**Hand-over after the visit to the regional civil-protection agency**

The agency wants a long-range FPV quadcopter on 10 inch propellers. Its crews scout fires and floods with it and carry small relief loads. They crash often, so it must be cheap to buy and quick to mend. The framework tender is for 3,000 a year and is decided mainly on price. Propellers, packs and spares are tendered separately, so every interface must be a common one.

**Needs**
- Payload 4.2 kg, battery pack included.
- Ready craft no more than 1.0 kg without propellers and pack.
- Fits a case of 420 x 420 x 100 mm inside, antennas on, propellers and pack off.
- A broken arm is changed in the field with hand tools and no soldering.
- Outdoor use in dust and damp air, not in rain.
- Control and video out to 10 km over open ground.
- The pilot sets the camera's tilt by hand, from level to 45° up.

**What it must fit**
- Three-blade 10 inch propellers: 5 mm bore, M5 nut, 40 N each at 14,221 rpm.
- 6S packs, 22.2 V, with XT60 connectors good for 60 A lasting, held by 20 mm webbing straps.
- Spare motors with four M3 holes, 19 mm between opposite holes.
- Flight boards with M3 holes on a 30.5 mm square.
- Cameras 19 mm wide, with an M2 thread in each side.
- The agency's ground stations: control on 915 MHz, analogue video on 1.28 GHz. The video antenna screws on by SMA.

**The maker**

A small drone builder with its own machine shop. It can't cut carbon-fibre sheet, and it can't print soft plastics.

The designer's answer:

**1. What the rotors must lift**

Craft, payload and propellers come to about 5.1 kg, so each rotor hovers at 12.5 N. The worst flight load on an arm is one rotor at its full 40 N in a manoeuvre. The pack's connector allows 60 A lasting, so current limits the craft as much as the motors do.

**2. Rotor positions: wider than long**

- The motors stand at x ±163, y ±138, which is 427 mm on the diagonal. Propeller tips clear each other by 22 mm fore and aft and by 72 mm across. The pack and load lie in that wide lane.
- A square layout with the same diagonal has 302 mm sides and a lane of only 48 mm.
- A square that fills the case puts the motors 382 mm apart. The free arm grows from 147 to about 203 mm and bends (203/147)³ = 2.6 times as far.

**3. Separate arms between two plates**

- A one-piece cross has fewer screws, but one broken tip scraps the whole frame. Here each arm is held by an M4 and an M3 screw from below, into press nuts in the main plate.
- To change an arm, the crew unscrews the motor, cuts two tape bands and takes out the two arm screws. The arm then slides out and the leads stay soldered.
- The root is offset and forked to pass the screw heads under the main plate. All holes go through, so one arm serves all corners, two of them turned over.

**4. Frame material, and its price in stiffness**

- Carbon sheet is out of the shop's reach, so arms and plates are phenolic laminate. It is light, cheap and easy to rout.
- Strength: at the outer screw hole, 40 N x 152 mm = 6.1 N m on a section modulus of 108 mm³ gives 56 MPa. The laminate breaks at roughly 100 MPa. The stress peak at the hole, fatigue and damp are not in that sum, so the strength isn't shown until they are worked out.
- Stiffness: with 7.5 GPa, FL³/3EI gives 12 to 13 mm of lift at full thrust. With 0.14 kg at the tip the arm rings at about 24 Hz.
- The arm stays 7 mm thick and all cuts go straight through. If flight tests find it too soft, a subcontractor can cut the same outline from carbon, about seven times as stiff, and it fits the same screws.

**5. Two decks, 35 mm apart**

- The pack rides on top. Under the belly it would need legs; as built, the craft stands on its screw heads.
- The nose sets the gap. The camera's cheeks are 22 mm high and the control antenna's brackets 8 mm, on the same standoffs. A 30 mm standoff leaves nothing between them, so the stock 35 mm one is used.
- The 2 mm top plate spans 73.5 mm between its middle standoffs. With 42 N spread over that span, M = 42 x 73.5/8 = 386 N mm on 16.7 mm³, or 23 MPa in a hover, 39 in a climb at 1.7 times the weight and 46 at twice the weight, which two packs will allow. Strap tension and stress peaks at the window corners come on top and must be added before release.
- Straps pass the main plate's waist and go through slots in the lower plate.

**6. Motor: a direct outrunner**

- A geared inner rotor adds a gearbox to wear and break. An outrunner turns the propeller directly.
- Needed: 40 N from a 254 mm disc takes about 720 W ideally (T^1.5/√(2ρA)). At 65% efficiency that is 1,100 W, or 0.74 N m at 14,221 rpm.
- Given: 900 KV means 0.0106 N m/A, so 0.53 N m at 50 A and 0.82 at 77 A before losses. The ratings are 0.5 and 0.74. Full thrust uses all of the peak; a loaded hover needs about 0.23 N m.
- The stator is 31 x 15 mm, with 12 slots and 14 magnets. The air gap is 0.25 mm, and the toleranced seats can put the rotor 0.12 mm off centre, which leaves 0.13 mm.
- Two 685 bearings stand 14.5 mm apart between centres. The lower one alone takes the 40 N of thrust; its static rating is about 280 N for radial load, and a small ball bearing bears a quarter of that axially, 70 N.
- Thrust pulls the shaft up against a screw, an O-ring and a shim under the lower bearing. The preload is about 15 N, so above that the O-ring yields and the bell rises slightly.

**7. Power within the connector's limit**

- The speed controller gives 80 A a channel. A 50 A unit would not bear the 77 A peak.
- The flight controller holds the pack to 60 A lasting and 120 A for 5 s. The estimates are 5.5 and 8.7 kg of thrust, and 54 A in a loaded hover.
- Both boards float on silicone grommets on the 30.5 mm pattern.

**8. Antennas clear of the propellers**

- The 915 MHz dipole lies across the nose, about 23 mm below the propeller seats; its ends pass under the discs.
- The 1.28 GHz Y antenna rises behind the tail and clears the propeller discs by about 8 mm in plan.
- Their mounts are soft TPU, so a knock bends them.

**9. How the pieces are made**

- Arms and plates: drilled and routed from sheet in one set-up. This asks for flat parts with rounded inside corners.
- Motor base (7075) and bell cap (6061): turned, then milled, so that the faces that set the air gap come from the lathe.
- Shaft: 420 stainless, turned, hardened and ground.
- Flux ring: mild steel, turned from tube.
- Soft mounts: moulded with up to 1° of draft, since the shop can't print them.
- Pads: EPDM, die-cut with adhesive backing.
- Flight controller and Y antenna: FR4 boards.
- Bought: bearings, magnets, stator cores, standoffs, speed controller, camera, radios and fasteners.

**10. Leads**

- Three leads run from each motor along the top of the arm, under two tape bands, to the speed controller.
- The battery leads and capacitor share one tie. The battery leads then pass over the transmitter and out at the tail.
- The camera's wires have a loop of slack for its tilt. The dipole's coax has a slack bow on each side of its tie, so no pull reaches the small plug.

**11. Order of assembly**

1. Press the nuts into the main plate. Fit stack screws and standoffs now, because the lower plate will cover some of their heads.
2. Lay on the arms and lower plate and screw them up.
3. Build, balance and fit the motors.
4. Fit the speed controller and solder the motor and battery leads to it, then add the flight controller.
5. Fit tail mount, transmitter, antennas, receiver and camera.
6. Tape and tie the leads, close the top plate and stick on the pads.

For service, 4.2 mm holes in the lower plate let a key reach the covered screw heads.

**12. Check against the brief**

| Target | Verdict |
|---|---|
| Case 420 x 420 x 100 | Met: 364 x 366 x about 80 mm |
| 1.0 kg | About 800 g by estimate; to be weighed |
| Payload 4.2 kg | Missed: with one XT60 lead, 5.5 kg lasting thrust for 5.1 kg is too thin a margin, and some makers rate the XT60 for only 30 A lasting. A gust could bring the loaded craft down on someone, so before release a second XT60 lead must let two equally charged packs share the current. The limiter must then rise to 120 A lasting, for 8.7 kg of thrust, and to 120 x (10.2/8.7)^1.5 = 152 A in bursts, for twice the weight; whether the connectors bear 60 A each for long is still to be checked |
| 40 N a rotor at 14,221 rpm | Missed on all four at once: that takes about 310 A, and the current limit is 120 A, or 152 A with two packs. One at a time is to be tested, with no torque in reserve. Does the agency need more than one rotor at 40 N at a time? |
| Arm change without soldering | Met: 2 and 2.5 mm keys, a knife, fresh tape and thread lock do it |
| Camera 0 to 45° | Met: turns from 45° down to 45° up; stops at 45° |
| Propeller, pack, strap, motor, board, camera and SMA fits | Met: 5 mm shaft with M5 thread, XT60, strap slots over 50 mm long, M3 holes on 19 and 30.5 mm, 19 mm and M2 at the camera, 1/4-36 SMA thread |
| Ground stations | Control is on 915 MHz; the 1.2 GHz transmitter's maker must confirm a 1.28 GHz channel |
| 10 km | To be tested; the Y antenna must first be trimmed on an analyser |
| Dust and damp | To be tested: bearings are shielded, boards are open and must first be lacquered |
| Low price | Not costed; parts, moulds and labour at 3,000 a year must be priced before the tender |

Weak spots still open:
- The strength of the arms and the top plate isn't shown until the loads and stress peaks left out above are worked out.
- The arms are soft, and 24 Hz may disturb the flight control. This is the first thing to test; if it does, the arms must be cut from carbon.
- Thrust passes through the motor's O-ring. A solid stop must carry it instead; the model has none yet.
- There is no switch or fuse. Pulling the XT60 isolates the craft; with two packs, both must be pulled. A short after a crash could set the leads on fire, so before release each pack's plus lead must get a fuse that bears the bursts. Still to be worked out are a way for four battery leads past the capacitor and the transmitter, joints for two leads on each battery tab, and a fuse that bears half the burst, 152/2 = 76 A, yet blows before a shorted lead burns. The model still lacks the second XT60 lead, the higher current limits and the fuses.

design.py (build123d, millimetres) builds the pieces and their assembly, and ends with product, the parts list, where each made piece names the folder of its shop programs. Its other words: bodies: what moves as one, the first standing still; joins: how the copies of a body hold; joints: a tree, each at 0 in the pose drawn; holds_by: the pair that keeps a setting, or hand, or load; stops: copies that meet at the end of a range; cables: drawn only; order: each copy with the way it comes from, and how far; show: about six seconds of the product at work; carries: the load of its use; yearly: how many are made in a year; spec: the ratings, loads, sizes and flows of such a product; drives: what moves each axis; tools: tool points with their payload; balances: it walks, flies, swims or balances; tolerances: datums, sizes and fits that matter, by piece. Part 1 of 2:

FILE: design.py
"""10 inch long-range FPV quadcopter, as it leaves the bench: without propellers and battery. The nose points to -y."""
from math import asin, atan2, cos, degrees, hypot, radians, sin, tan

from build123d import *


# ---------------------------------------------------------------- frame
CARBON_SHEET = "T300 carbon fibre laminate, 3K twill"
LAMINATE = "phenolic laminate"
MOTOR_X, MOTOR_Y, ARM_ANGLE = 163, 138, 35.5
LOWER_T, ARM_T, MAIN_T, DECK_GAP, TOP_T, PAD_T = 3, 7, 3, 35, 2, 2
BUTTON_HEAD = {3: (5.7, 1.65, 2), 4: (7.6, 2.2, 2.5)}  # ISO 7380: head diameter, head height, key
LOWER_Z = BUTTON_HEAD[4][1]
ARM_Z = LOWER_Z + LOWER_T
MAIN_Z = ARM_Z + ARM_T
DECK_Z = MAIN_Z + MAIN_T
TOP_Z = DECK_Z + DECK_GAP
PAD_Z = TOP_Z + TOP_T
M2_CLEAR, M3_CLEAR, M4_CLEAR = 2.4, 3.2, 4.2
CORNER_R, WINDOW_R = 1.6, 1.1
OUTER_BOLT, INNER_BOLT = (39.5, 48.7), (25.5, 32.4)
PRESS_NUT = {3: (6.3, 1.5, 4.2), 4: (7.9, 2, 5.4)}  # body diameter, body height, shank diameter
PRESS_NUT_SHANK, PRESS_NUT_RIBS, PRESS_NUT_BITE, ARM_SCREW = 2.9, 16, 0.08, 14
NOSE_POST, FRONT_POST, REAR_POST, TAIL_POST = (16.2, -90), (14.3, -44.7), (14.3, 28.8), (13, 97)
POST_D, POST_THREAD, POST_DRILLED, POST_CHAMFER = 5, 7.5, 10, 0.3  # stock M3 round standoff
STACK_PITCH = 30.5  # flight stack standard: M3 on a 30.5 square
VTX_PITCH, VTX_Y = 20, 78.5  # transmitter standard: M2 on a 20 square

# Outlines are right halves, from nose to tail; the arm's runs along its axis, from the motor's centre.
ARM_TIP = [(22, 2), (18.5, 5.3), (12.5, 7.6), (8, 10.8), (5.5, 10.8), (0, 9.6), (-5.5, 10.8), (-9.5, 10.8), (-17, 5.8), (-169, 9.1)]
ARM_ROOT = [(-172.5, 6.6), (-195, 6.6), (-198, 2.5), (-198, -10.3), (-173, -10.3)]
MOTOR_PCD, SHAFT_RELIEF_D = 19, 8  # motor standard "19 x 19": four M3, 19 between opposite holes
HEAD_SLOT_W = 6.4  # the arm's root is forked round a standoff screw's head
LOBE = [(24.5, 25), (45.3, 42), (45.3, 50), (40.5, 56.5), (35.5, 57.5)]
MAIN_NOSE = [(9, -99.7), (12.5, -99.7), (19.8, -95.3), (20.3, -86), (19.3, -80), (19.3, -53.5), (23, -51)]
MAIN_TAIL = [(26.3, 52.6), (26.3, 83.5), (18.5, 90), (18.3, 95.5), (15.5, 101.5), (9.5, 101.5), (6, 100)]
MAIN_NOTCH_Y, TOP_NOTCH_Y = -94.5, -91
TAIL_SLOT = [(17.8, 52), (22.7, 54.5), (22.7, 82), (17.8, 85.5)]
TIE_W, TIE_T, TIE_HEAD = 2.5, 1, (4.5, 4.5, 3.5)
BATTERY_TIE, WIRE_TIE, WIRE_TIE_SPAN, COAX_TIE, COAX_TIE_SPAN = (0, 45), (5, -47), 7.4, (-11.5, -76), 4.5
STACK_VENT_D = 18
NOSE_PAD, NOSE_PAD_Y = (18, 26), -92.5  # a skid under the nose
RAIL_X, RAIL_Y = 32.2, 31.3
LOWER_END = [(22, 49), (15, 40)]
STRAP_SLOT = [(24.7, -25.5), (28.5, -28), (28.5, 28), (24.7, 25.5)]
LOWER_VENT = [(0, -11), (9, -5), (9, 5), (0, 11)]
KEY_HOLE_D = 4.2  # a key reaches the stack and rear standoff screws through the lower plate
TOP_EDGE = [(9.5, -98.7), (12.5, -98.7), (20.5, -93.3), (20.5, -86), (15.8, -80.5), (15.8, -56), (19.3, -52), (19.3, 31),
            (17.2, 33.5), (16.2, 54), (14.3, 61), (14.3, 77), (18.4, 82.5), (18.4, 86), (15.6, 100.3), (10, 102), (8.5, 87), (0, 82)]
PAD_EDGE = [(2.5, -70.3), (6.5, -73), (10, -73), (15.6, -68), (15.6, -50), (19, -40), (19, 24), (17, 33.5),
            (16, 53), (14.5, 56.3), (8.5, 56.3), (0, 50.3)]
PAD_NOTCH_D = 7
CENTRE_WINDOWS = [[(0, -65.8), (8.2, -61.8), (8.2, -56.3), (0, -53.2)], [(0, 32.3), (7.6, 37.2), (7.6, 44.7), (0, 39.8)]]
SIDE_WINDOWS = [[(3, -42.6), (10.8, -38.2), (10.3, -20.5), (3, -24.5)], [(3, -20.6), (10, -16.7), (9.6, -0.5), (3, -4.4)],
                [(3, -0.6), (8.6, 2.8), (8.3, 17.4), (3, 21)]]
NOSE_WINDOW = [(1.5, -85), (7.8, -87), (8.9, -79.5), (1.5, -68.5)]
TAIL_WINDOW = [(0, 51), (7.3, 56), (4.6, 71.5), (0, 74)]
TAPE_W, TAPE_T, INNER_TAPE, OUTER_TAPE = 15, 0.3, -116, -57

# ---------------------------------------------------------------- motor 3115, heights from the top of the arm
BELL_D, RING_BORE, RING_Z, RIM_Z, RIM_TOP, HUB_TOP, SHAFT_TOP = 37.5, 35.5, 6.5, 25.5, 28.2, 29.7, 48.7
RIM_CHAMFER, SEAT_D, LEAD_IN, GLUE_GAP = 0.7, 14, 0.3, 0.04
SPOKES, SPOKE_W, WINDOW_OUT, LEDGE_W, LEDGE_Z = 5, 1.5, 16.8, 0.7, 27.2
SLOT_CENTRE, SLOT_INNER_W, SLOT_OUTER_W, SLOT_CORNER = 6.9, 6.2, 4.6, 1.6
SERRATIONS, SERRATION_DEPTH, SERRATION_FROM, SERRATION_TO = 30, 0.3, 3.3, 6.6  # they bite into the propeller's hub; its nut takes 1.5 N m
CAP_HUB_D, CAP_FLOOR, WINDOW_Z, SPIGOT_BORE = 9, 26.2, 26, 32.2
MAGNET_SEAT = 34  # the ring's bore behind the magnets: its wall of 1.75 carries their flux at under 1.7 T
COMB_D, COMB_H, COMB_NOTCH = MAGNET_SEAT - 0.2, 1.5, 5.7  # teeth under the spigot space the magnets within 0.06
STATOR_D, STATOR_H, STATOR_Z, STATOR_BORE, SLOTS, POLES = 31, 15, 7.5, 14, 12, 14
YOKE_D, TOOTH_W, SHOE_T, SLOT_GAP, AIR_GAP, MAGNET_ARC = 18, 2.8, 1.1, 1.8, 0.25, 19
MAGNET_TOP = STATOR_Z + STATOR_H
SPIGOT_Z = MAGNET_TOP + 0.3  # the spigot stops short of the ring's step, so that the cap seats on its rim
COMB_Z = MAGNET_TOP - COMB_H
PUTTY_T, PUTTY_H = 1, 4
COIL_FROM, COIL_TO, COIL_THIN, COIL_THICK, COIL_TURNS, COIL_INSET = 9.3, 13.9, 0.75, 1.9, 6, 0.9  # each turn is a bundle of fine strands
FOOT_D, FOOT_T, FOOT_NOTCH_R, FOOT_NOTCH_AT, COLUMN_D = 24.5, 3.5, 4.5, 13, 15
BEARING_BORE, BEARING_D, BEARING_W, BEARING_RACE, SHIELD_D, SHIELD_SUNK = 5, 11, 5, 6.9, 9.6, 0.3  # 685ZZ
BEARING_SEAT, JOURNAL_D = BEARING_D - 0.01, BEARING_BORE - 0.01  # outer rings lightly pressed; the shaft slides in
LOWER_BEARING_Z, TUBE_TOP, LAND_D, RECESS_D = 4, 23.5, 9.5, 11.6
UPPER_BEARING_Z = TUBE_TOP - BEARING_W
SHAFT_D, SHAFT_BORE, PROP_THREAD = 5, 2.5, 14  # propeller standard: 5 bore, M5 right-hand nut
PROP_END_D = SHAFT_D - 0.04  # within M5-6g, and free in the bores of cap and propeller
COLLAR_D, COLLAR_T, HUB_PRESS, SHAFT_THREAD, SHAFT_DRILLED = 6.8, 0.8, 0.012, 7.5, 10
# The shaft's stand-out from the lower bearing is gauged on each motor, and a shim of 0.4 to 0.8 (steps of 0.1) is picked that leaves
# the O-ring its room within 0.05: a preload of about 15 N, and 5 to 30 N at the limits of the cord
SHIM_D, SHIM_T, O_RING_CORD, O_RING_SQUEEZED, RETAINER_D, RETAINER_T = 8, 0.5, 1.5, 1.25, 8, 1.2
SHAFT_Z = LOWER_BEARING_Z - SHIM_T - O_RING_SQUEEZED
HUB_Z = TUBE_TOP + COLLAR_T
LEAD_D, LEAD_PITCH, SLEEVE_FROM, SLEEVE_TO, SLEEVE_T = 2.5, 2.55, -27, -13.5, 0.35
TAIL_END, SPLICE_L, SPLICE_PITCH, SPLICE_SLEEVE_D, SPLICE_SLEEVE_L = -18, 3, 2.85, 2.8, 8.5  # each phase's splice has a sleeve of its own
LEAD_Z = SLEEVE_T + SPLICE_SLEEVE_D / 2

# ---------------------------------------------------------------- nose and tail
DRAFT = 1
CHEEK_X, CHEEK_T, SLEEVE_R, POST_GRIP = 9.9, 3, 4, 0.3
CHEEK_H, CHEEK_NOSE, CHEEK_NOSE_H, CHEEK_SHOULDER, WEB_END = 22, 13, 10, 6.5, 9
CAMERA_W, CAMERA_TILT, PIVOT_AHEAD, PIVOT_BOSS_D, PIVOT_RECESS_D = 19, 25, 6.5, 6, 4.2  # micro camera standard: 19 wide, M2
CAMERA_BACK, CAMERA_FACE, LENS_FRONT, LENS_D, GLASS_D = 4.5, 4.5, 15, 14.5, 5
CORE_Y, CORE_Z, CORE = -5.2, 6, (4.2, 4.4, 2.6)  # the web is cored out from inside
TILT_LIMIT, TILT_STOP_L, TILT_STOP_H = 45, 4, 3  # a wedge behind the camera ends its tilt either way
CAMERA_PLUG, CAMERA_PLUG_UP, PLUG_GRIP = (10, 5, 3), 6, 0.04
PIVOT = (0, NOSE_POST[1] - PIVOT_AHEAD, TOP_Z - CHEEK_H / 2)
BRACKET_H, BRACKET_REACH = 8, 28.3
DIPOLE_HUB_D, DIPOLE_HUB, DIPOLE_WIRE_D, DIPOLE_SPAN, DIPOLE_TIP_D, DIPOLE_TIP, DIPOLE_STEM = 5.4, 37.5, 1.3, 150, 4, 12.5, 9
DIPOLE = (0, NOSE_POST[1] - BRACKET_REACH, DECK_Z + BRACKET_H / 2)
DIPOLE_RIBS, DIPOLE_RIB_PITCH, MICRO_COAX_D = 3, 1.6, 1.13
RECEIVER, RECEIVER_AT, RECEIVER_TAPE_T, RECEIVER_SHIELD = (18, 12, 1), (2, -62.5), 1, (8, 8, 1.5)  # it lies across the deck, under the front centre window
RECEIVER_Z, RECEIVER_PADS = DECK_Z + RECEIVER_TAPE_T, (1.5, 4.5)
UFL_AT, UFL_D, UFL_H, UFL_PLUG_D, UFL_PLUG_H, UFL_PLUG_L = (-6, 1), 2, 1.25, 2.8, 2.3, 3.5  # U.FL standard
TAIL_RING_R, TAIL_RING_H, BULKHEAD_T, BULKHEAD_W, BULKHEAD_H = 3.6, 4, 3, 20, 11
BULKHEAD_Y = TAIL_POST[1]  # the antenna's nut stands behind posts and decks, where fingers and a spanner turn it to 0.5 N m
SMA_D, SMA_AF, SMA_PITCH, SMA_Z, SMA_BARREL, SMA_NUT_T = 6.35, 8, 0.706, DECK_Z + 7.3, 11, 1.8  # SMA standard: 1/4-36 UNS
SMA_WASHER = (6.5, 10, 0.5)
SMA_SHOULDER_Y = BULKHEAD_Y - BULKHEAD_T / 2
SMA_PLUG_Y, SMA_PLUG_L, SMA_PLUG_THREAD, FERRULE_L = SMA_SHOULDER_Y + 7, 7, 4, 3
COAX_D, COAX_BEND_R, COAX_RISE, COAX_L = 3.5, 12, 33, 65
STEM_BEND_Y = SMA_PLUG_Y + SMA_PLUG_L + FERRULE_L
VEE_T, VEE_TAIL_W, VEE_TAIL, VEE_CROTCH, VEE_TIP, VEE_TIP_R = 1.6, 8.4, 12, 11, (43.2, 37), 2.7
VEE_FEED, VEE_SLEEVE_T, VEE_SLEEVE_NECK, VEE_SLEEVE_TAPER, COAX_CORE_D, FEED_SOLDER_D = (2, 3), 0.4, 8, 2.5, 0.9, 2
VTX, VTX_FOOT_D, VTX_FOOT_H, VTX_SINK = (28, 28), 4, 3.5, (16, 20, 6.5)
VTX_SOCKET_W, VTX_PLUG_W = 6, 5  # JST SH, four ways

# ---------------------------------------------------------------- stack
BOARD_T, BOARD_HOLE, BOARD_CORNER = 1.6, 4, 3
ESC_SIZE, FC_SIZE = (44, 46), (39, 42)
TRANSISTOR_H, ESC_SINK = 0.9, (36, 22, 3)
NUT_AF, NUT_T, NUT_COLLAR, GROMMET_D, GROMMET_LIP, SPACER_D, SPACER_H, STACK_SCREW = 5.5, 2.4, (5.2, 1.6), 6, 2, 6, 5, 25
GROMMET_H = BOARD_T + 2 * GROMMET_LIP
ESC_Z = DECK_Z + PRESS_NUT[3][1] + GROMMET_LIP
FC_Z = ESC_Z + GROMMET_H + SPACER_H
VTX_TOP = DECK_Z + VTX_FOOT_H + BOARD_T
PHASE_PAD_X, PHASE_PAD_Y, BATTERY_PAD, SOLDER_H = 20.6, (12, 7.4, 2.6), (5.5, 25), 1.2
SH_WAYS, SH_PITCH, SH_SOCKET, SH_PLUG, SH_DEPTH = 8, 1, (10, 4.25, 2.9), (9, 5, 1.8), 3  # JST SH, eight ways
SH_WIRE_D = 0.8  # the thickest insulation that a JST SH contact takes
ESC_SOCKET_Y, FC_SOCKET_Y = -ESC_SIZE[1] / 2, -FC_SIZE[1] / 2 + 0.5
WIRE_PAD_PITCH, FRONT_PAD_Y, REAR_PAD_Y, WIRE_D = 2, -17, 18.5, 1
CAMERA_PAD_X, RECEIVER_PAD_X, VTX_PAD_X = -9, 3, 3
CAPACITOR_D, CAPACITOR_L, CAPACITOR_LEG_D, CAPACITOR_PITCH, CAPACITOR_Y = 10, 20, 0.6, 5, 43.5
CAPACITOR_PAD, CAPACITOR_SUNK = (12, 20, 2), 0.5
CAPACITOR_Z = DECK_Z + CAPACITOR_PAD[2] - CAPACITOR_SUNK + CAPACITOR_D / 2
XT60, XT60_BODY, XT60_PITCH, BATTERY_LEAD_D = (8.2, 15.6, 24), 16, 7.2, 4.2  # XT60 standard: pins 7.2 apart
XT60_GRIPS, XT60_GRIP_PITCH = 3, 1.8
BATTERY_LEAD_X, BATTERY_LEAD_Z = (CAPACITOR_D + BATTERY_LEAD_D) / 2, ESC_Z + BOARD_T + BATTERY_LEAD_D / 2
BATTERY_TIE_SPAN = 2 * BATTERY_LEAD_X + BATTERY_LEAD_D
XT60_AT, XT60_YAW, XT60_RISE, XT60_ROLL = (-12, 138, 66.5), 21, 15, 25

CORNERS = [(1, -1), (-1, -1), (-1, 1), (1, 1)]
ROTORS = ["front left", "front right", "rear right", "rear left"]
BELL_TURN = [-122, -86, -85, -102]
BELOW = (Align.CENTER, Align.CENTER, Align.MAX)
ABOVE = (Align.CENTER, Align.CENTER, Align.MIN)


# ---------------------------------------------------------------- places and outlines
def both_sides(*points):
    return [(side * x, y) for x, y in points for side in (1, -1)]


def four_corners(x, y):
    return [(sx * x, sy * y) for sx, sy in CORNERS]


def mirrored(half):
    """A whole outline from its right half."""
    return half + other_side([p for p in half if p[0]])


def other_side(points):
    return [(-x, y) for x, y in reversed(points)]


def other_end(points):
    return [(x, -y) for x, y in reversed(points)]


def along_arm(x, y):
    """A point of the rear left quarter in the arm's own coordinates."""
    v = Vector(x - MOTOR_X, y - MOTOR_Y).rotate(Axis.Z, -ARM_ANGLE)
    return v.X, v.Y


def arm_half_width(u):
    (u0, w0), (u1, w1) = ARM_TIP[-2:]
    return w0 + (w1 - w0) * (u - u0) / (u1 - u0)


POSTS = both_sides(NOSE_POST, FRONT_POST, REAR_POST, TAIL_POST)
STACK_HOLES = four_corners(STACK_PITCH / 2, STACK_PITCH / 2)
VTX_HOLES = four_corners(VTX_PITCH / 2, VTX_PITCH / 2)
MOTOR_HOLES = four_corners(MOTOR_PCD / 2 * cos(radians(45)), MOTOR_PCD / 2 * sin(radians(45)))


def rounded(points, radius):
    """A polygon with all its corners rounded."""
    area = sum(a[0] * b[1] - a[1] * b[0] for a, b in zip(points, points[1:] + points[:1]))
    with BuildSketch(mode=Mode.PRIVATE) as sketch:
        Polygon(*(points if area > 0 else points[::-1]), align=None)
        fillet(sketch.vertices(), radius)
    return sketch.sketch


def deck_outline(half, notch_y):
    """A deck's edge, with the round notch for the camera between its first points."""
    edge = mirrored(half)
    with BuildSketch(mode=Mode.PRIVATE) as sketch:
        with BuildLine():
            Polyline(*edge)
            ThreePointArc(edge[-1], (0, notch_y), edge[0])
        make_face()
        fillet(sketch.vertices(), CORNER_R)
    return sketch.sketch


def section(*points):
    """A half section, radius and height, to be revolved about z."""
    with BuildSketch(Plane.XZ, mode=Mode.PRIVATE) as sketch:
        Polygon(*points, align=None)
    return sketch.sketch


def top_windows():
    return [mirrored(w) for w in CENTRE_WINDOWS] + SIDE_WINDOWS + [other_side(w) for w in SIDE_WINDOWS]


# ---------------------------------------------------------------- frame
def make_arm():
    """With its two screws out it slides from between the plates. Two of the four are fitted upside down."""
    (u, v), end = along_arm(*REAR_POST), ARM_ROOT[3][0]
    with BuildPart() as arm:
        with BuildSketch() as plan:
            add(rounded(ARM_TIP + ARM_ROOT + other_end(ARM_TIP), CORNER_R))
            with Locations((end, v)):
                SlotCenterToCenter(2 * (u - end), HEAD_SLOT_W, mode=Mode.SUBTRACT)
            fillet(plan.vertices().filter_by(lambda p: p.X < end + 1 and abs(p.Y - v) < HEAD_SLOT_W / 2 + 0.01), 0.5)
        extrude(amount=ARM_T)
        Hole(SHAFT_RELIEF_D / 2)
        with Locations(*MOTOR_HOLES, along_arm(*INNER_BOLT)):
            Hole(M3_CLEAR / 2)
        with Locations(along_arm(*OUTER_BOLT)):
            Hole(M4_CLEAR / 2)
    return arm.part


def make_lower_plate():
    quarter = [(RAIL_X, RAIL_Y)] + LOBE[1:] + LOWER_END
    with BuildPart() as plate:
        extrude(rounded(mirrored(other_end(quarter) + quarter), CORNER_R), LOWER_T)
        for window in (STRAP_SLOT, other_side(STRAP_SLOT), mirrored(LOWER_VENT)):
            extrude(rounded(window, WINDOW_R), LOWER_T, mode=Mode.SUBTRACT)
        with Locations(*four_corners(*OUTER_BOLT)):
            Hole(M4_CLEAR / 2)
        with Locations(*four_corners(*INNER_BOLT)):
            Hole(M3_CLEAR / 2)
        with Locations(*STACK_HOLES, *four_corners(*REAR_POST)):
            Hole(KEY_HOLE_D / 2)
    return plate.part


def make_main_plate():
    with BuildPart() as plate:
        extrude(deck_outline(MAIN_NOSE + other_end(LOBE) + LOBE + MAIN_TAIL, MAIN_NOTCH_Y), MAIN_T, dir=(0, 0, 1))
        for slot in (TAIL_SLOT, other_side(TAIL_SLOT)):
            extrude(rounded(slot, WINDOW_R), MAIN_T, mode=Mode.SUBTRACT)
        Hole(STACK_VENT_D / 2)
        with Locations(*POSTS):
            Hole(M3_CLEAR / 2)
        for place, span in ((BATTERY_TIE, BATTERY_TIE_SPAN), (WIRE_TIE, WIRE_TIE_SPAN), (COAX_TIE, COAX_TIE_SPAN)):
            with Locations(place), GridLocations(span + TIE_T, 0, 2, 1):
                Hole(M3_CLEAR / 2)
        with Locations(*four_corners(*OUTER_BOLT)):
            Hole(PRESS_NUT[4][2] / 2)
        with Locations(*four_corners(*INNER_BOLT), *STACK_HOLES):
            Hole(PRESS_NUT[3][2] / 2)
        with Locations((0, VTX_Y)), Locations(*VTX_HOLES):
            Hole(M2_CLEAR / 2)
    return plate.part


def make_top_plate():
    with BuildPart() as plate:
        extrude(deck_outline(TOP_EDGE, TOP_NOTCH_Y), TOP_T, dir=(0, 0, 1))
        for window in top_windows() + [NOSE_WINDOW, other_side(NOSE_WINDOW), mirrored(TAIL_WINDOW)]:
            extrude(rounded(window, WINDOW_R), TOP_T, mode=Mode.SUBTRACT)
        with Locations(*POSTS):
            Hole(M3_CLEAR / 2)
    return plate.part


def make_battery_pad():
    """Its face has the sheet's fine diamond grain, which is not drawn"""
    with BuildPart() as pad:
        extrude(rounded(mirrored(PAD_EDGE), WINDOW_R), PAD_T)
        for window in top_windows():
            extrude(rounded(window, WINDOW_R), PAD_T, mode=Mode.SUBTRACT)
        with BuildSketch():  # notches round the four middle screws
            with Locations(*both_sides(*[(x + PAD_NOTCH_D / 2, y) for x, y in (FRONT_POST, REAR_POST)])):
                SlotCenterToCenter(PAD_NOTCH_D, PAD_NOTCH_D)
        extrude(amount=PAD_T, mode=Mode.SUBTRACT)
    return pad.part


def make_nose_pad():
    with BuildPart() as pad:
        with BuildSketch():
            RectangleRounded(*NOSE_PAD, WINDOW_R)
        extrude(amount=PAD_T)
    return pad.part


def make_standoff():
    with BuildPart() as post:
        Cylinder(POST_D / 2, DECK_GAP, align=ABOVE)
        chamfer(post.edges().filter_by(GeomType.CIRCLE), POST_CHAMFER)
        for end in (Plane.XY.offset(DECK_GAP), Plane(origin=(0, 0, 0), z_dir=(0, 0, -1))):
            with Locations(end):
                Hole(1.5, POST_THREAD)
                Hole(1.25, POST_DRILLED)
    return post.part


def tape_band(u):
    """Cloth tape drawn taut round the arm and its three leads."""
    with BuildPart() as band:
        for grow, mode in ((TAPE_T, Mode.ADD), (0, Mode.SUBTRACT)):
            for x in (-TAPE_W / 2, TAPE_W / 2):
                w, hump = arm_half_width(u + x) + grow, LEAD_PITCH + LEAD_D / 3 + grow / 2
                with BuildSketch(Plane.YZ.offset(x)):
                    Polygon(*mirrored([(w, -ARM_T - grow), (w, grow), (hump, LEAD_Z + LEAD_D / 2 + grow)]), align=None)
            loft(ruled=True, mode=mode)
    return band.part


def make_inner_tape_band():
    return tape_band(INNER_TAPE)


def make_outer_tape_band():
    return tape_band(OUTER_TAPE)


def cable_tie(span, top, lead_d):
    """It runs under the main plate, up through two holes and over the leads; z = 0 is the plate's underside."""
    with BuildPart() as tie:
        for grow, mode in ((TIE_T, Mode.ADD), (0, Mode.SUBTRACT)):
            with BuildSketch(Plane.XZ) as loop:
                with Locations((0, top / 2)):
                    Rectangle(span + 2 * grow, top + 2 * grow)
                fillet(loop.vertices().group_by(Axis.Y)[-1], lead_d / 2 + grow)
                if grow:
                    fillet(loop.vertices().group_by(Axis.Y)[0], grow)
            extrude(amount=TIE_W / 2, both=True, mode=mode)
        with Locations((0, 0, top)):
            Box(*TIE_HEAD, align=ABOVE)
    return tie.part


def make_battery_lead_tie():
    """It is drawn tight over the capacitor and the battery lead on each side of it; its head lies under the plate."""
    can_z, lead_z = CAPACITOR_Z - MAIN_Z, BATTERY_LEAD_Z - MAIN_Z
    slope = asin((CAPACITOR_D - BATTERY_LEAD_D) / 2 / hypot(BATTERY_LEAD_X, lead_z - can_z)) - atan2(lead_z - can_z, BATTERY_LEAD_X)
    with BuildPart() as tie:
        for grow, mode in ((TIE_T, Mode.ADD), (0, Mode.SUBTRACT)):
            side, ridge = BATTERY_TIE_SPAN / 2 + grow, can_z + (CAPACITOR_D / 2 + grow) / cos(slope)
            with BuildSketch(Plane.XZ) as loop:
                Polygon(*mirrored([(side, -grow), (side, ridge - side * tan(slope)), (0, ridge)]), align=None)
                corners = loop.vertices().group_by(Axis.Y)
                fillet(corners[1], BATTERY_LEAD_D / 2 + grow)
                fillet(loop.vertices().sort_by(Axis.Y)[-1], CAPACITOR_D / 2 + grow)
                if grow:
                    fillet(loop.vertices().group_by(Axis.Y)[0], grow)
            extrude(amount=TIE_W / 2, both=True, mode=mode)
        Box(*TIE_HEAD, align=BELOW)
    return tie.part


def make_wire_tie():
    return cable_tie(WIRE_TIE_SPAN, MAIN_T + WIRE_D, WIRE_D)


def make_coax_tie():
    return cable_tie(COAX_TIE_SPAN, MAIN_T + MICRO_COAX_D, MICRO_COAX_D)


# ---------------------------------------------------------------- motor
def make_motor_base():
    tube, seat = (STATOR_BORE - GLUE_GAP) / 2, BEARING_SEAT / 2
    with BuildPart() as base:
        revolve(section((RECESS_D / 2, 0), (FOOT_D / 2, 0), (FOOT_D / 2, FOOT_T), (COLUMN_D / 2, FOOT_T), (COLUMN_D / 2, STATOR_Z),
                        (tube, STATOR_Z), (tube, TUBE_TOP - LEAD_IN), (tube - LEAD_IN, TUBE_TOP),
                        (seat + LEAD_IN, TUBE_TOP), (seat, TUBE_TOP - LEAD_IN), (seat, UPPER_BEARING_Z), (LAND_D / 2, UPPER_BEARING_Z),
                        (LAND_D / 2, LOWER_BEARING_Z + BEARING_W), (seat, LOWER_BEARING_Z + BEARING_W),
                        (seat, LOWER_BEARING_Z), (RECESS_D / 2, LOWER_BEARING_Z - LEAD_IN)), Axis.Z)
        with PolarLocations(FOOT_NOTCH_AT, 4):  # ways for cooling air and the leads
            Cylinder(FOOT_NOTCH_R, FOOT_T, align=ABOVE, mode=Mode.SUBTRACT)
        with Locations(*MOTOR_HOLES):
            Cylinder(1.5, FOOT_T, align=ABOVE, mode=Mode.SUBTRACT)
    return base.part


def make_stator_core():
    with BuildPart() as core:
        with BuildSketch():
            Circle(STATOR_D / 2)
            Circle(STATOR_D / 2 - SHOE_T, mode=Mode.SUBTRACT)
            with PolarLocations(STATOR_D / 2, SLOTS, 180 / SLOTS):
                Rectangle(3 * SHOE_T, SLOT_GAP, mode=Mode.SUBTRACT)
            with PolarLocations(0, SLOTS):
                Rectangle((STATOR_D - SHOE_T) / 2, TOOTH_W, align=(Align.MIN, Align.CENTER))
            Circle(YOKE_D / 2)
            Circle(STATOR_BORE / 2, mode=Mode.SUBTRACT)
        extrude(amount=STATOR_H)
    return core.part


def coil():
    """The turns on one tooth, which points along x; they lie deeper toward the shoe."""
    straight = STATOR_H / 2 - COIL_INSET
    turns = [(COIL_FROM + (COIL_TO - COIL_FROM) * k / COIL_TURNS, TOOTH_W / 2 + COIL_THIN + (COIL_THICK - COIL_THIN) * k / COIL_TURNS)
             for k in range(COIL_TURNS + 1)]
    with BuildPart(mode=Mode.PRIVATE) as wound:
        with BuildSketch(Plane.XY.offset(straight)) as side:
            with BuildLine():
                for a, b in zip(turns, turns[1:]):
                    SagittaArc(a, b, 0.2)
                Polyline(turns[-1], (COIL_TO, 0), (COIL_FROM, 0), turns[0])
            make_face()
        revolve(side.sketch, Axis((0, 0, straight), (1, 0, 0)), 180)
        mirror(about=Plane.XY)
        extrude(side.sketch, 2 * straight, dir=(0, 0, -1))
        extrude(side.sketch.mirror(Plane.XZ), 2 * straight, dir=(0, 0, -1))
        Box(STATOR_D, TOOTH_W, STATOR_H, mode=Mode.SUBTRACT)
    return wound.part


def make_winding():
    """Twelve coils in delta, their cross-overs underneath, and the three enamelled tails that the leads are soldered to."""
    cross_r, cross_z = (COIL_FROM + COIL_TO) / 2, STATOR_Z - 2.3
    one = coil()
    with BuildPart() as winding:
        with Locations((0, 0, STATOR_Z + STATOR_H / 2)), PolarLocations(0, SLOTS):
            add(one)
        revolve(section((cross_r - 1, cross_z - 0.5), (cross_r + 1, cross_z - 0.5), (cross_r + 1, cross_z + 0.5), (cross_r - 1, cross_z + 0.5)), Axis.Z)
        for k in (-1, 0, 1):
            with BuildLine() as way:
                FilletPolyline(*[(x, k * SPLICE_PITCH, z) for x, z in ((0.2 - cross_r, cross_z), (0.2 - cross_r, LEAD_Z), (TAIL_END, LEAD_Z))], radius=2)
            with BuildSketch(Plane(way.line @ 0, z_dir=way.line % 0)):
                Circle(0.7)
            sweep()
            with Locations(Plane.YZ.offset(TAIL_END)), Locations((k * SPLICE_PITCH, LEAD_Z)):
                Cylinder(LEAD_D / 2, SPLICE_L, align=ABOVE)
    return winding.part


def make_splice_sleeve():
    """It covers one splice and laps over the lead's insulation."""
    return ring(LEAD_D, SPLICE_SLEEVE_D, SPLICE_SLEEVE_L)


def make_lead_sleeve():
    with BuildPart() as sleeve:
        with BuildSketch(Plane.YZ.offset(SLEEVE_FROM)), Locations((0, LEAD_Z)):
            SlotCenterToCenter(2 * SPLICE_PITCH, SPLICE_SLEEVE_D + 2 * SLEEVE_T)
            SlotCenterToCenter(2 * SPLICE_PITCH, SPLICE_SLEEVE_D, mode=Mode.SUBTRACT)
        extrude(amount=SLEEVE_TO - SLEEVE_FROM)
    return sleeve.part


def cap_windows(ledge=0):
    """One round-ended slot along x, and the three-cornered window that follows it, narrowed by a ledge along both spokes."""
    lean = atan2((SLOT_INNER_W - SLOT_OUTER_W) / 2, WINDOW_OUT - SLOT_CENTRE)
    far = SLOT_INNER_W / 2 / cos(lean) - (BELL_D - SLOT_CENTRE) * tan(lean)
    touch = (SLOT_CENTRE + SLOT_INNER_W / 2 * sin(lean), SLOT_INNER_W / 2 * cos(lean))
    with BuildSketch(mode=Mode.PRIVATE) as slot:
        with BuildLine():
            Polyline(touch, (BELL_D, far), (BELL_D, -far), (touch[0], -touch[1]))
            ThreePointArc((touch[0], -touch[1]), (SLOT_CENTRE - SLOT_INNER_W / 2, 0), touch)
        make_face()
        with Locations(Rot(0, 0, 180)):
            Circle(WINDOW_OUT, mode=Mode.INTERSECT)
        fillet(slot.vertices().group_by(Axis.X)[-1], SLOT_CORNER)
    half = radians(180 / SPOKES) + lean
    apex = (SLOT_CENTRE * sin(lean) + SLOT_INNER_W / 2 + SPOKE_W + ledge) / sin(half)
    with BuildSketch(mode=Mode.PRIVATE) as window:
        Polygon((apex, 0), (BELL_D, -(BELL_D - apex) * tan(half)), (BELL_D, (BELL_D - apex) * tan(half)), align=None)
        with Locations(Rot(0, 0, 180)):
            Circle(WINDOW_OUT, mode=Mode.INTERSECT)
        fillet(window.vertices(), WINDOW_R)
    return slot.sketch, window.sketch.rotate(Axis.Z, 180 / SPOKES)


def serration():
    """One vee groove of the propeller seat, along x."""
    with BuildPart(mode=Mode.PRIVATE) as groove:
        with BuildSketch(Plane.YZ.offset(SERRATION_FROM)), Locations((0, HUB_TOP)):
            Polygon((0, -SERRATION_DEPTH), (SERRATION_DEPTH, 0), (-SERRATION_DEPTH, 0), align=None)
        extrude(amount=SERRATION_TO - SERRATION_FROM)
        with Locations((SERRATION_FROM, 0, HUB_TOP), (SERRATION_TO, 0, HUB_TOP)):
            Cone(0, SERRATION_DEPTH, SERRATION_DEPTH, align=BELOW)
    return groove.part


def make_bell_cap():
    bore, spigot, comb = SHAFT_D / 2, (RING_BORE - GLUE_GAP) / 2, COMB_D / 2
    windows, recess, groove = cap_windows(LEDGE_W), cap_windows()[1], serration()
    with BuildPart() as cap:
        revolve(section((bore, HUB_Z), (CAP_HUB_D / 2, HUB_Z), (CAP_HUB_D / 2, CAP_FLOOR),
                        (SPIGOT_BORE / 2, CAP_FLOOR), (SPIGOT_BORE / 2, COMB_Z), (comb - LEAD_IN, COMB_Z), (comb, COMB_Z + LEAD_IN),
                        (comb, SPIGOT_Z), (spigot - LEAD_IN, SPIGOT_Z), (spigot, SPIGOT_Z + LEAD_IN),
                        (spigot, RIM_Z), (BELL_D / 2, RIM_Z), (BELL_D / 2, RIM_TOP - RIM_CHAMFER), (BELL_D / 2 - RIM_CHAMFER, RIM_TOP),
                        (SEAT_D / 2, HUB_TOP), (bore, HUB_TOP)), Axis.Z)
        chamfer(cap.edges().filter_by(GeomType.CIRCLE).filter_by(lambda e: e.radius == bore).sort_by(Axis.Z)[0], LEAD_IN)
        with BuildSketch(Plane.XY.offset(COMB_Z)), PolarLocations(SPIGOT_BORE / 2, POLES):  # a notch for the end of each magnet
            Rectangle(BELL_D - SPIGOT_BORE, COMB_NOTCH)
        extrude(amount=COMB_H, mode=Mode.SUBTRACT)
        with BuildSketch(Plane.XY.offset(WINDOW_Z)), PolarLocations(0, SPOKES):
            for window in windows:
                add(window)
        extrude(amount=HUB_TOP - WINDOW_Z, mode=Mode.SUBTRACT)
        with BuildSketch(Plane.XY.offset(LEDGE_Z)), PolarLocations(0, SPOKES):
            add(recess)
        extrude(amount=HUB_TOP - LEDGE_Z, mode=Mode.SUBTRACT)
        with PolarLocations(0, SERRATIONS):
            add(groove, mode=Mode.SUBTRACT)
    return cap.part


def make_flux_ring():
    """Thick behind the magnets, and counterbored above them for the cap's spigot."""
    with BuildPart() as ring:
        with BuildSketch():
            Circle(BELL_D / 2)
            Circle(MAGNET_SEAT / 2, mode=Mode.SUBTRACT)
        extrude(amount=RIM_Z - RING_Z)
        with Locations((0, 0, RIM_Z - RING_Z)):
            Hole(RING_BORE / 2, RIM_Z - MAGNET_TOP)
        chamfer(ring.edges().group_by(Axis.Z)[0].sort_by(SortBy.RADIUS)[-1], LEAD_IN)
        chamfer(ring.edges().group_by(Axis.Z)[-1].sort_by(SortBy.RADIUS)[0], LEAD_IN)
    return ring.part


def make_magnet():
    inner, outer = STATOR_D / 2 + AIR_GAP, (MAGNET_SEAT - GLUE_GAP) / 2
    with BuildPart() as magnet:
        revolve(section((inner, 0), (outer, 0), (outer, STATOR_H), (inner, STATOR_H)), Axis.Z, MAGNET_ARC)
    return magnet.part


def make_balancing_putty():
    """A dab in the gap that follows a magnet. The balancing machine gives its place and amount in each of two planes."""
    outer = MAGNET_SEAT / 2
    with BuildPart() as putty:
        revolve(section((outer - PUTTY_T, 0), (outer, 0), (outer, PUTTY_H), (outer - PUTTY_T, PUTTY_H)), Axis.Z, 360 / POLES - MAGNET_ARC)
    return putty.part


def make_motor_shaft():
    journal, seat, r = JOURNAL_D / 2, (SHAFT_D + HUB_PRESS) / 2, PROP_END_D / 2
    with BuildPart() as shaft:
        revolve(section((1.5, SHAFT_Z), (journal - LEAD_IN, SHAFT_Z), (journal, SHAFT_Z + LEAD_IN), (journal, TUBE_TOP),
                        (COLLAR_D / 2, TUBE_TOP), (COLLAR_D / 2, HUB_Z), (seat, HUB_Z), (seat, HUB_TOP), (r, HUB_TOP + LEAD_IN),
                        (r, SHAFT_TOP - 0.5), (r - 0.5, SHAFT_TOP), (SHAFT_BORE / 2, SHAFT_TOP),
                        (SHAFT_BORE / 2, SHAFT_TOP - SHAFT_DRILLED), (0, SHAFT_TOP - SHAFT_DRILLED),
                        (0, SHAFT_Z + SHAFT_DRILLED), (SHAFT_BORE / 2, SHAFT_Z + SHAFT_DRILLED), (SHAFT_BORE / 2, SHAFT_Z + SHAFT_THREAD), (1.5, SHAFT_Z + SHAFT_THREAD)), Axis.Z)
    return shaft.part


def ring(bore, outside, height):
    with BuildPart() as part:
        Cylinder(outside / 2, height, align=ABOVE)
        Hole(bore / 2)
    return part.part


def make_bearing_inner_ring():
    return ring(BEARING_BORE, BEARING_RACE, BEARING_W)


def make_bearing_outer_ring():
    with BuildPart() as outer:
        Cylinder(BEARING_D / 2, BEARING_W, align=ABOVE)
        chamfer(outer.edges().filter_by(GeomType.CIRCLE), 0.15)
        Hole(BEARING_RACE / 2 + 0.1)
        with Locations((0, 0, 0), (0, 0, BEARING_W)):  # the shields lie below the rings' faces
            Cylinder(SHIELD_D / 2, 2 * SHIELD_SUNK, mode=Mode.SUBTRACT)
    return outer.part


def make_shaft_washer():
    return ring(SHAFT_D + 0.05, SHIM_D, SHIM_T)


def make_o_ring():
    with BuildPart() as seal:
        Torus((SHAFT_D + O_RING_CORD) / 2, O_RING_CORD / 2)
    return seal.part


# ---------------------------------------------------------------- fasteners
def screw(d, length, head_d, head_h, key, domed=False):
    with BuildPart() as part:
        with BuildSketch(Plane.XZ):
            with BuildLine():
                rim, crown = (head_d / 2, head_h * (0.15 if domed else 0.85)), (key * 0.65 if domed else head_d / 2 - 0.15 * head_h, head_h)
                Polyline(crown, (0, head_h), (0, -length), (0.38 * d, -length), (d / 2, 0.12 * d - length), (d / 2, 0), (head_d / 2, 0), rim)
                SagittaArc(crown, rim, head_h * (0.15 if domed else 0.02))
            make_face()
        revolve(axis=Axis.Z)
        with BuildSketch(Plane.XY.offset(head_h)):
            RegularPolygon(key / 2, 6, major_radius=False)
        extrude(amount=-0.65 * head_h, mode=Mode.SUBTRACT)
    return part.part


def button_screw(d, length):
    return screw(d, length, *BUTTON_HEAD[d], domed=True)


def make_retaining_screw():
    return screw(3, 6, RETAINER_D, RETAINER_T, 2)


def make_m2_screw():
    return screw(2, 6, 3.8, 2, 1.5)


def nut(d, flats, height):
    with BuildPart() as part:
        with BuildSketch():
            RegularPolygon(flats / 2, 6, major_radius=False)
        extrude(amount=height)
        revolve(section((d / 2, 0), (flats / 2, 0), (flats * 0.6, 0.06 * flats), (flats * 0.6, height - 0.06 * flats), (flats / 2, height), (d / 2, height)),
                Axis.Z, mode=Mode.INTERSECT)
    return part.part


def make_lock_nut():
    with BuildPart() as part:
        add(nut(3, NUT_AF, NUT_T))
        with Locations((0, 0, NUT_T)):
            Cone(NUT_COLLAR[0] / 2, NUT_COLLAR[0] / 2 - 0.4, NUT_COLLAR[1], align=ABOVE)
        Hole(1.5)
    return part.part


def press_nut(d):
    body, height, shank = PRESS_NUT[d]
    with BuildPart() as part:
        Cylinder(body / 2, height, align=ABOVE)
        chamfer(part.edges().sort_by(Axis.Z)[-1], 0.2)
        with BuildSketch():
            Circle((shank + PRESS_NUT_BITE) / 2)
            with PolarLocations((shank + PRESS_NUT_BITE) / 2, PRESS_NUT_RIBS):
                Circle(0.2, mode=Mode.SUBTRACT)
        extrude(amount=-PRESS_NUT_SHANK)
        Hole(d / 2)
    return part.part


# ---------------------------------------------------------------- camera and dipole
def post_clip(height):
    """A sleeve for a nose standoff, on z, webbed to a side plate on its -x side. It is the same either way up."""
    inner = CHEEK_X - NOSE_POST[0]
    outer = inner + CHEEK_T
    with BuildPart(mode=Mode.PRIVATE) as clip:
        with BuildSketch(Plane.XY.offset(-height / 2)):
            with BuildLine():
                front = atan2(-WEB_END, outer) + atan2((hypot(outer, WEB_END) ** 2 - SLEEVE_R ** 2) ** 0.5, SLEEVE_R)
                rear = radians(90 - DRAFT)
                a, b = [(SLEEVE_R * cos(t), SLEEVE_R * sin(t)) for t in (front, rear)]
                Polyline(b, (inner, b[1] + (b[0] - inner) * tan(radians(DRAFT))), (inner, -WEB_END), (outer, -WEB_END), a)
                ThreePointArc(a, (SLEEVE_R, 0), b)
            make_face()
        extrude(amount=height, dir=(0, 0, 1))
    return clip.part


def drafted(height):
    """The room between the two end faces of such a clip, which lean in toward its outer side."""
    inner, outer = CHEEK_X - NOSE_POST[0] + CHEEK_T, SLEEVE_R + 1
    drop = (outer - inner) * tan(radians(DRAFT))
    edge = [(-NOSE_POST[0], height / 2), (inner, height / 2), (outer, height / 2 - drop)]
    return section(*edge, *other_end(edge))


def make_camera_cheek():
    inner = CHEEK_X - NOSE_POST[0]
    side = [(SLEEVE_R - 1, CHEEK_H / 2), (-CHEEK_SHOULDER, CHEEK_H / 2), (-CHEEK_NOSE, CHEEK_NOSE_H / 2)]
    clip = post_clip(CHEEK_H)
    with BuildPart() as cheek:
        add(clip)
        with BuildSketch(Plane.YZ.offset(inner)):  # the web ends with the plate's sloping nose
            Polygon((2 * SLEEVE_R, CHEEK_H / 2), *side[1:], *other_end(side[1:]), (2 * SLEEVE_R, -CHEEK_H / 2), align=None)
        extrude(amount=2 * NOSE_POST[0], taper=DRAFT, mode=Mode.INTERSECT)
        with BuildSketch(Plane.YZ.offset(inner)):
            Polygon(*side, *other_end(side), align=None)
        extrude(amount=CHEEK_T, taper=DRAFT)
        Cylinder((POST_D - POST_GRIP) / 2, CHEEK_H, mode=Mode.SUBTRACT)
        with BuildSketch(Plane.YZ.offset(inner)), Locations((CORE_Y, CORE_Z), (CORE_Y, -CORE_Z)):
            RectangleRounded(*CORE[:2], 1)
        extrude(amount=CORE[2], taper=DRAFT, mode=Mode.SUBTRACT)
        with Locations(Plane.YZ.offset(inner)), Locations((-PIVOT_AHEAD, 0)):
            Cylinder(PIVOT_BOSS_D / 2, CHEEK_X - CAMERA_W / 2, align=BELOW)
            Cylinder(M2_CLEAR / 2, 3 * CHEEK_T, mode=Mode.SUBTRACT)
            with Locations((0, 0, CHEEK_T)):
                Cone(PIVOT_RECESS_D / 2, PIVOT_RECESS_D / 2 + 0.15, 2 * SLEEVE_R, align=ABOVE, mode=Mode.SUBTRACT)
        apex, flank = CAMERA_BACK / cos(radians(TILT_LIMIT)) - PIVOT_AHEAD, TILT_STOP_L / tan(radians(TILT_LIMIT))
        with BuildSketch(Plane.YZ.offset(inner)):
            add(rounded([(apex, 0), (apex + TILT_STOP_L, -flank), (apex + TILT_STOP_L, flank)], 0.6))
        extrude(amount=-TILT_STOP_H, taper=DRAFT)
    return cheek.part


def make_dipole_bracket():
    inner = CHEEK_X - NOSE_POST[0]
    clip = post_clip(BRACKET_H)
    with BuildPart() as bracket:
        add(clip)
        with BuildSketch(Plane.YZ.offset(inner)):
            with Locations((-BRACKET_REACH / 2, 0)):
                SlotCenterToCenter(BRACKET_REACH, BRACKET_H)
            with Locations((-BRACKET_REACH, 0)):
                Circle((DIPOLE_HUB_D - POST_GRIP) / 2, mode=Mode.SUBTRACT)
        extrude(amount=CHEEK_T)
        extrude(drafted(BRACKET_H), 2 * BRACKET_REACH, both=True, mode=Mode.INTERSECT)
        Cylinder((POST_D - POST_GRIP) / 2, BRACKET_H, mode=Mode.SUBTRACT)
    return bracket.part


def make_camera():
    """It looks along z, and tilts about x."""
    with BuildPart() as camera:
        with BuildSketch(Plane.XY.offset(-CAMERA_BACK)):
            RectangleRounded(CAMERA_W, CAMERA_W, 2.5)
        extrude(amount=CAMERA_BACK + CAMERA_FACE)
        chamfer(camera.edges().group_by(Axis.Z)[-1] + camera.edges().group_by(Axis.Z)[0], 0.8)
        revolve(section((0, CAMERA_FACE), (8.4, CAMERA_FACE), (7.8, 7), (6, 7), (6, 10.3), (LENS_D / 2, 11.5), (LENS_D / 2, LENS_FRONT - 0.4),
                        (LENS_D / 2 - 0.4, LENS_FRONT), (GLASS_D / 2, LENS_FRONT - 0.3), (GLASS_D / 2, LENS_FRONT - 2), (0, LENS_FRONT - 2)), Axis.Z)
        with BuildSketch(Plane.XY.offset(7.3)):  # the lens's knurled lock ring
            Circle(LENS_D / 2)
            with PolarLocations(LENS_D / 2, 24):
                Circle(0.4, mode=Mode.SUBTRACT)
        extrude(amount=1.5)
        with Locations(Plane.YZ.offset(CAMERA_W / 2), Plane.ZY.offset(CAMERA_W / 2)):
            Hole(1, 3.5)
        with Locations((0, CAMERA_PLUG_UP, -CAMERA_BACK)):
            Box(CAMERA_PLUG[0], CAMERA_PLUG[2], CAMERA_PLUG[1], mode=Mode.SUBTRACT)
    return camera.part

def make_camera_glass():
    with BuildPart() as glass:
        with BuildSketch(Plane.XZ):
            with BuildLine():
                Polyline((0, 2.3), (0, 0), (GLASS_D / 2, 0), (GLASS_D / 2, 1.7))
                TangentArc((0, 2.3), (GLASS_D / 2, 1.7), tangent=(1, 0))
            make_face()
        revolve(axis=Axis.Z)
    return glass.part


def make_camera_plug():
    with BuildPart() as plug:
        Box(CAMERA_PLUG[0] + PLUG_GRIP, CAMERA_PLUG[2], CAMERA_PLUG[1])
    return plug.part


def make_dipole():
    """915 MHz half-wave T: two wires with end caps in a moulded hub; its stem points to +y."""
    hub, wire, tip, end = DIPOLE_HUB_D / 2, DIPOLE_WIRE_D / 2, DIPOLE_TIP_D / 2, DIPOLE_SPAN / 2
    with BuildPart() as dipole:
        with BuildSketch():
            with BuildLine():
                Polyline((end, 0), (0, 0), (0, hub), (DIPOLE_HUB / 2 - 5, hub), (DIPOLE_HUB / 2, tip), (DIPOLE_HUB / 2, wire),
                         (end - DIPOLE_TIP, wire), (end - DIPOLE_TIP, tip), (end - tip, tip))
                RadiusArc((end - tip, tip), (end, 0), tip)
            make_face()
        revolve(axis=Axis.X)
        mirror(about=Plane.YZ)
        with BuildSketch():
            with BuildLine():
                Polyline((-1.8, DIPOLE_STEM - 1), (-1.8, DIPOLE_STEM), (1.8, DIPOLE_STEM), (1.8, DIPOLE_STEM - 1))
                RadiusArc((1.8, DIPOLE_STEM - 1), (7.5, 2), -6)
                Polyline((7.5, 2), (7.5, 0), (-7.5, 0), (-7.5, 2))
                RadiusArc((-7.5, 2), (-1.8, DIPOLE_STEM - 1), -6)
            make_face()
        extrude(amount=1.8, both=True)
        with BuildSketch():  # the raised arrowhead on the hub
            add(rounded([(-3.6, -2), (3.6, -2), (0, DIPOLE_STEM - 1)], 0.8))
        extrude(amount=hub + 0.3, both=True)
        with Locations(Plane.YZ), Locations(*[(0, 0, (k - (DIPOLE_RIBS - 1) / 2) * DIPOLE_RIB_PITCH) for k in range(DIPOLE_RIBS)]):  # ribs on its front
            Cylinder(hub + 0.25, DIPOLE_RIB_PITCH / 2)
    return dipole.part


def block(*size):
    with BuildPart() as part:
        Box(*size, align=ABOVE)
    return part.part


def make_receiver_tape():
    return block(*RECEIVER[:2], RECEIVER_TAPE_T)


def make_receiver():
    with BuildPart() as receiver:
        with BuildSketch():
            RectangleRounded(*RECEIVER[:2], 1)
        extrude(amount=RECEIVER[2])
        with Locations((0.5, -1, RECEIVER[2])):
            Box(*RECEIVER_SHIELD, align=ABOVE)
        with Locations((*UFL_AT, RECEIVER[2])):
            Cylinder(UFL_D / 2, UFL_H, align=ABOVE)
    return receiver.part


def make_dipole_plug():
    """U.FL; its lead leaves toward -x."""
    with BuildPart() as plug:
        Cylinder(UFL_PLUG_D / 2, UFL_PLUG_H, align=ABOVE)
        with Locations((0, 0, UFL_PLUG_H)):
            Box(UFL_PLUG_L, MICRO_COAX_D + 0.4, MICRO_COAX_D + 0.4, align=(Align.MAX, Align.CENTER, Align.MAX))
        Cylinder((UFL_D - PLUG_GRIP) / 2, UFL_H, align=ABOVE, mode=Mode.SUBTRACT)
    return plug.part


# ---------------------------------------------------------------- video transmitter and its antenna
def make_tail_mount():
    """Two rings for the tail standoffs carry a bulkhead, in whose notch the SMA jack is clamped."""
    lean = tan(radians(DRAFT))
    with BuildPart() as mount:
        with BuildSketch(), Locations((0, BULKHEAD_Y)):
            Rectangle(BULKHEAD_W, BULKHEAD_T)
        extrude(amount=BULKHEAD_H, taper=DRAFT / 2)
        with Locations(*both_sides(TAIL_POST)):
            Cone(TAIL_RING_R, TAIL_RING_R - TAIL_RING_H * lean, TAIL_RING_H, align=ABOVE)
            Hole((POST_D - POST_GRIP) / 2)
        with BuildSketch(Plane.XZ.offset(-BULKHEAD_Y)), Locations((0, SMA_Z - DECK_Z)):
            r = SMA_D / 2 + 0.1
            Circle(r)
            Polygon((r, 0), (r + BULKHEAD_H * lean, BULKHEAD_H), (-r - BULKHEAD_H * lean, BULKHEAD_H), (-r, 0), align=None)
        extrude(amount=BULKHEAD_T, both=True, mode=Mode.SUBTRACT)
    return mount.part


def make_video_transmitter():
    with BuildPart() as vtx:
        with Locations(*VTX_HOLES):
            Cylinder(VTX_FOOT_D / 2, VTX_FOOT_H, align=ABOVE)
        with BuildSketch(Plane.XY.offset(VTX_FOOT_H)):
            RectangleRounded(*VTX, 2)
        extrude(amount=BOARD_T)
        with Locations(*VTX_HOLES):
            Cylinder(1, VTX_FOOT_H + BOARD_T, align=ABOVE, mode=Mode.SUBTRACT)
    return vtx.part


def make_transmitter_heat_sink():
    w, length, h = VTX_SINK
    with BuildPart() as sink:
        Box(w, length, h, align=ABOVE)
        with Locations((0, 0, h)), GridLocations(3, 0, 5, 1):
            Box(1.8, length, h / 2, align=BELOW, mode=Mode.SUBTRACT)
    return sink.part


def make_transmitter_socket():
    return sh_socket(VTX_SOCKET_W, VTX_PLUG_W)


def make_transmitter_plug():
    return sh_plug(VTX_SOCKET_W, VTX_PLUG_W)


def make_sma_jack():
    """Along z, from its shoulder."""
    with BuildPart() as jack:
        Cylinder(SMA_D / 2, SMA_BARREL, align=ABOVE)
        Box(SMA_AF, SMA_AF, SMA_SHOULDER_Y - VTX_Y - VTX[1] / 2, align=BELOW)
        with Locations((0, 0, SMA_BARREL)):
            Hole(2.3, 2)
    return jack.part


def make_sma_lock_washer():
    with BuildPart() as washer:
        add(ring(*SMA_WASHER))
        with PolarLocations(SMA_WASHER[0] / 2, 10):
            Box(1.6, 0.8, SMA_WASHER[2], align=ABOVE, mode=Mode.SUBTRACT)
    return washer.part


def make_sma_plug():
    with BuildPart() as plug:
        add(nut(SMA_D, SMA_AF, SMA_PLUG_L))
        with Locations((0, 0, SMA_PLUG_THREAD)):
            Cylinder(SMA_D / 2, SMA_PLUG_L - SMA_PLUG_THREAD, align=ABOVE)
            Cylinder(COAX_D / 2 + 0.7, SMA_PLUG_L + FERRULE_L - SMA_PLUG_THREAD, align=ABOVE)
    return plug.part


def make_antenna_stem():
    """Semi-rigid coax, from the plug's ferrule along y and then upward."""
    with BuildPart() as stem:
        with BuildLine(Plane.YZ) as way:
            JernArc((0, 0), (1, 0), COAX_BEND_R, COAX_RISE)
            rise = radians(COAX_RISE)
            PolarLine((COAX_BEND_R * sin(rise), COAX_BEND_R * (1 - cos(rise))), COAX_L, COAX_RISE)
        with BuildSketch(Plane.XZ):
            Circle(COAX_D / 2)
        sweep(path=way.line)
    return stem.part


def make_antenna_core():
    """The stem's bare core, bent down into the solder of the feed pad; in the board's coordinates."""
    axis_z = VEE_T + COAX_D / 2
    with BuildPart() as core:
        with BuildLine() as way:
            FilletPolyline((0, 0, axis_z), (0, 1, axis_z), (*VEE_FEED, VEE_T + COAX_CORE_D / 2), radius=1)
        with BuildSketch(Plane(way.line @ 0, z_dir=way.line % 0)):
            Circle(COAX_CORE_D / 2)
        sweep(path=way.line)
        with Locations((*VEE_FEED, VEE_T)):
            Sphere(FEED_SOLDER_D / 2, arc_size1=0, align=ABOVE)
    return core.part


def vee_outline():
    """The Y antenna's right half, from the end of the coax: tail, armpit, the two ends of the tip's round, crotch."""
    def touch(point, hand):
        v = Vector(*VEE_TIP) - Vector(*point)
        turn = degrees(atan2(VEE_TIP_R, (v.length ** 2 - VEE_TIP_R ** 2) ** 0.5))
        p = Vector(*point) + v.rotate(Axis.Z, hand * turn).normalized() * (v.length ** 2 - VEE_TIP_R ** 2) ** 0.5
        return p.X, p.Y
    armpit, crotch = (VEE_TAIL_W / 2, -0.5), (0, VEE_CROTCH)
    return [(VEE_TAIL_W / 2, -VEE_TAIL), armpit, touch(armpit, -1), touch(crotch, 1), crotch]


def make_y_antenna():
    tail, armpit, below, above, crotch = vee_outline()
    with BuildPart() as board:
        with BuildSketch() as plan:
            with BuildLine():
                Polyline((0, tail[1]), tail, armpit, below)
                TangentArc(below, above, tangent=Vector(*below) - Vector(*armpit))
                Line(above, crotch)
                mirror(about=Plane.YZ)
            make_face()
            fillet(plan.vertices().filter_by(lambda v: abs(v.X) < VEE_TAIL_W), 1)
        extrude(amount=VEE_T, dir=(0, 0, 1))
    return board.part


def make_antenna_sleeve():
    """Shrink tube over the board's tail and the coax that lies on it; in the board's coordinates."""
    with BuildPart() as sleeve:
        for grow, mode in ((VEE_SLEEVE_T, Mode.ADD), (0, Mode.SUBTRACT)):
            with BuildSketch(Plane.XZ.offset(1.5)):
                r, w = COAX_D / 2 + grow, VEE_TAIL_W / 2 + grow
                with Locations((0, VEE_T + COAX_D / 2)):
                    Circle(r)
                Polygon(*mirrored([(w, -grow), (w, VEE_T + grow / 2), (0.6 * r, VEE_T + COAX_D / 2 + 0.78 * r)]), align=None)
            extrude(amount=VEE_TAIL - 1.5 + (VEE_SLEEVE_TAPER + grow if grow else 0), mode=mode)
            if grow:  # it narrows from the tail to the coax
                shoulder = [(w, -VEE_TAIL - grow), (r, -VEE_TAIL - grow - VEE_SLEEVE_TAPER), (w, -VEE_TAIL - grow - VEE_SLEEVE_TAPER)]
                with BuildSketch():
                    Polygon(*shoulder, align=None)
                    mirror(about=Plane.YZ)
                extrude(amount=2 * COAX_D, both=True, mode=Mode.SUBTRACT)
            with Locations(Plane.XZ.offset(VEE_TAIL)), Locations((0, VEE_T + COAX_D / 2)):
                Cylinder(r, VEE_SLEEVE_NECK, align=ABOVE, mode=mode)
    return sleeve.part


# ---------------------------------------------------------------- stack and supply
def stack_board(size):
    with BuildPart(mode=Mode.PRIVATE) as board:
        with BuildSketch():
            RectangleRounded(*size, BOARD_CORNER)
        extrude(amount=BOARD_T)
        with Locations(*STACK_HOLES):
            Hole(BOARD_HOLE / 2)
    return board.part


def make_flight_controller():
    return stack_board(FC_SIZE)


def make_speed_controller():
    """Four-in-one ESC: 24 transistors, four controllers with their gate drivers, a shunt, and two battery tabs."""
    board = stack_board(ESC_SIZE)
    with BuildPart() as esc:
        add(board)
        with BuildSketch(), Locations(*both_sides((BATTERY_PAD[0], BATTERY_PAD[1] - 1))):
            RectangleRounded(8, 8, 2)
        extrude(amount=BOARD_T)
        for face in (Plane.XY.offset(BOARD_T), Plane(origin=(0, 0, 0), x_dir=(1, 0, 0), z_dir=(0, 0, -1))):
            with Locations(face):
                with Locations(*both_sides((15.3, 0))), GridLocations(0, 3.8, 1, 6):
                    Box(5, 3.3, TRANSISTOR_H, align=ABOVE)
                with GridLocations(11, 11, 2, 2):
                    Box(4, 4, TRANSISTOR_H, align=ABOVE)
        with Locations((0, 0, BOARD_T)):
            with Locations((0, 17)):
                Box(10, 5, 1, align=ABOVE)
            with Locations((0, -15)), GridLocations(2.6, 0, 7, 1):
                Box(1.6, 3.2, 1.6, align=ABOVE)
    return esc.part


def make_speed_controller_heat_sink():
    w, length, h = ESC_SINK
    with BuildPart() as sink:
        Box(w, length, h, align=ABOVE)
        with Locations((0, 0, h)), GridLocations(3, 0, 11, 1):
            Box(1.8, length, h / 2, align=BELOW, mode=Mode.SUBTRACT)
    return sink.part


def make_phase_joint():
    with BuildPart() as joint:
        Box(2.8, 3.6, 2 * SOLDER_H, align=ABOVE)
        fillet(joint.edges().filter_by(lambda e: e.center().Z > 0), 1)
    return joint.part
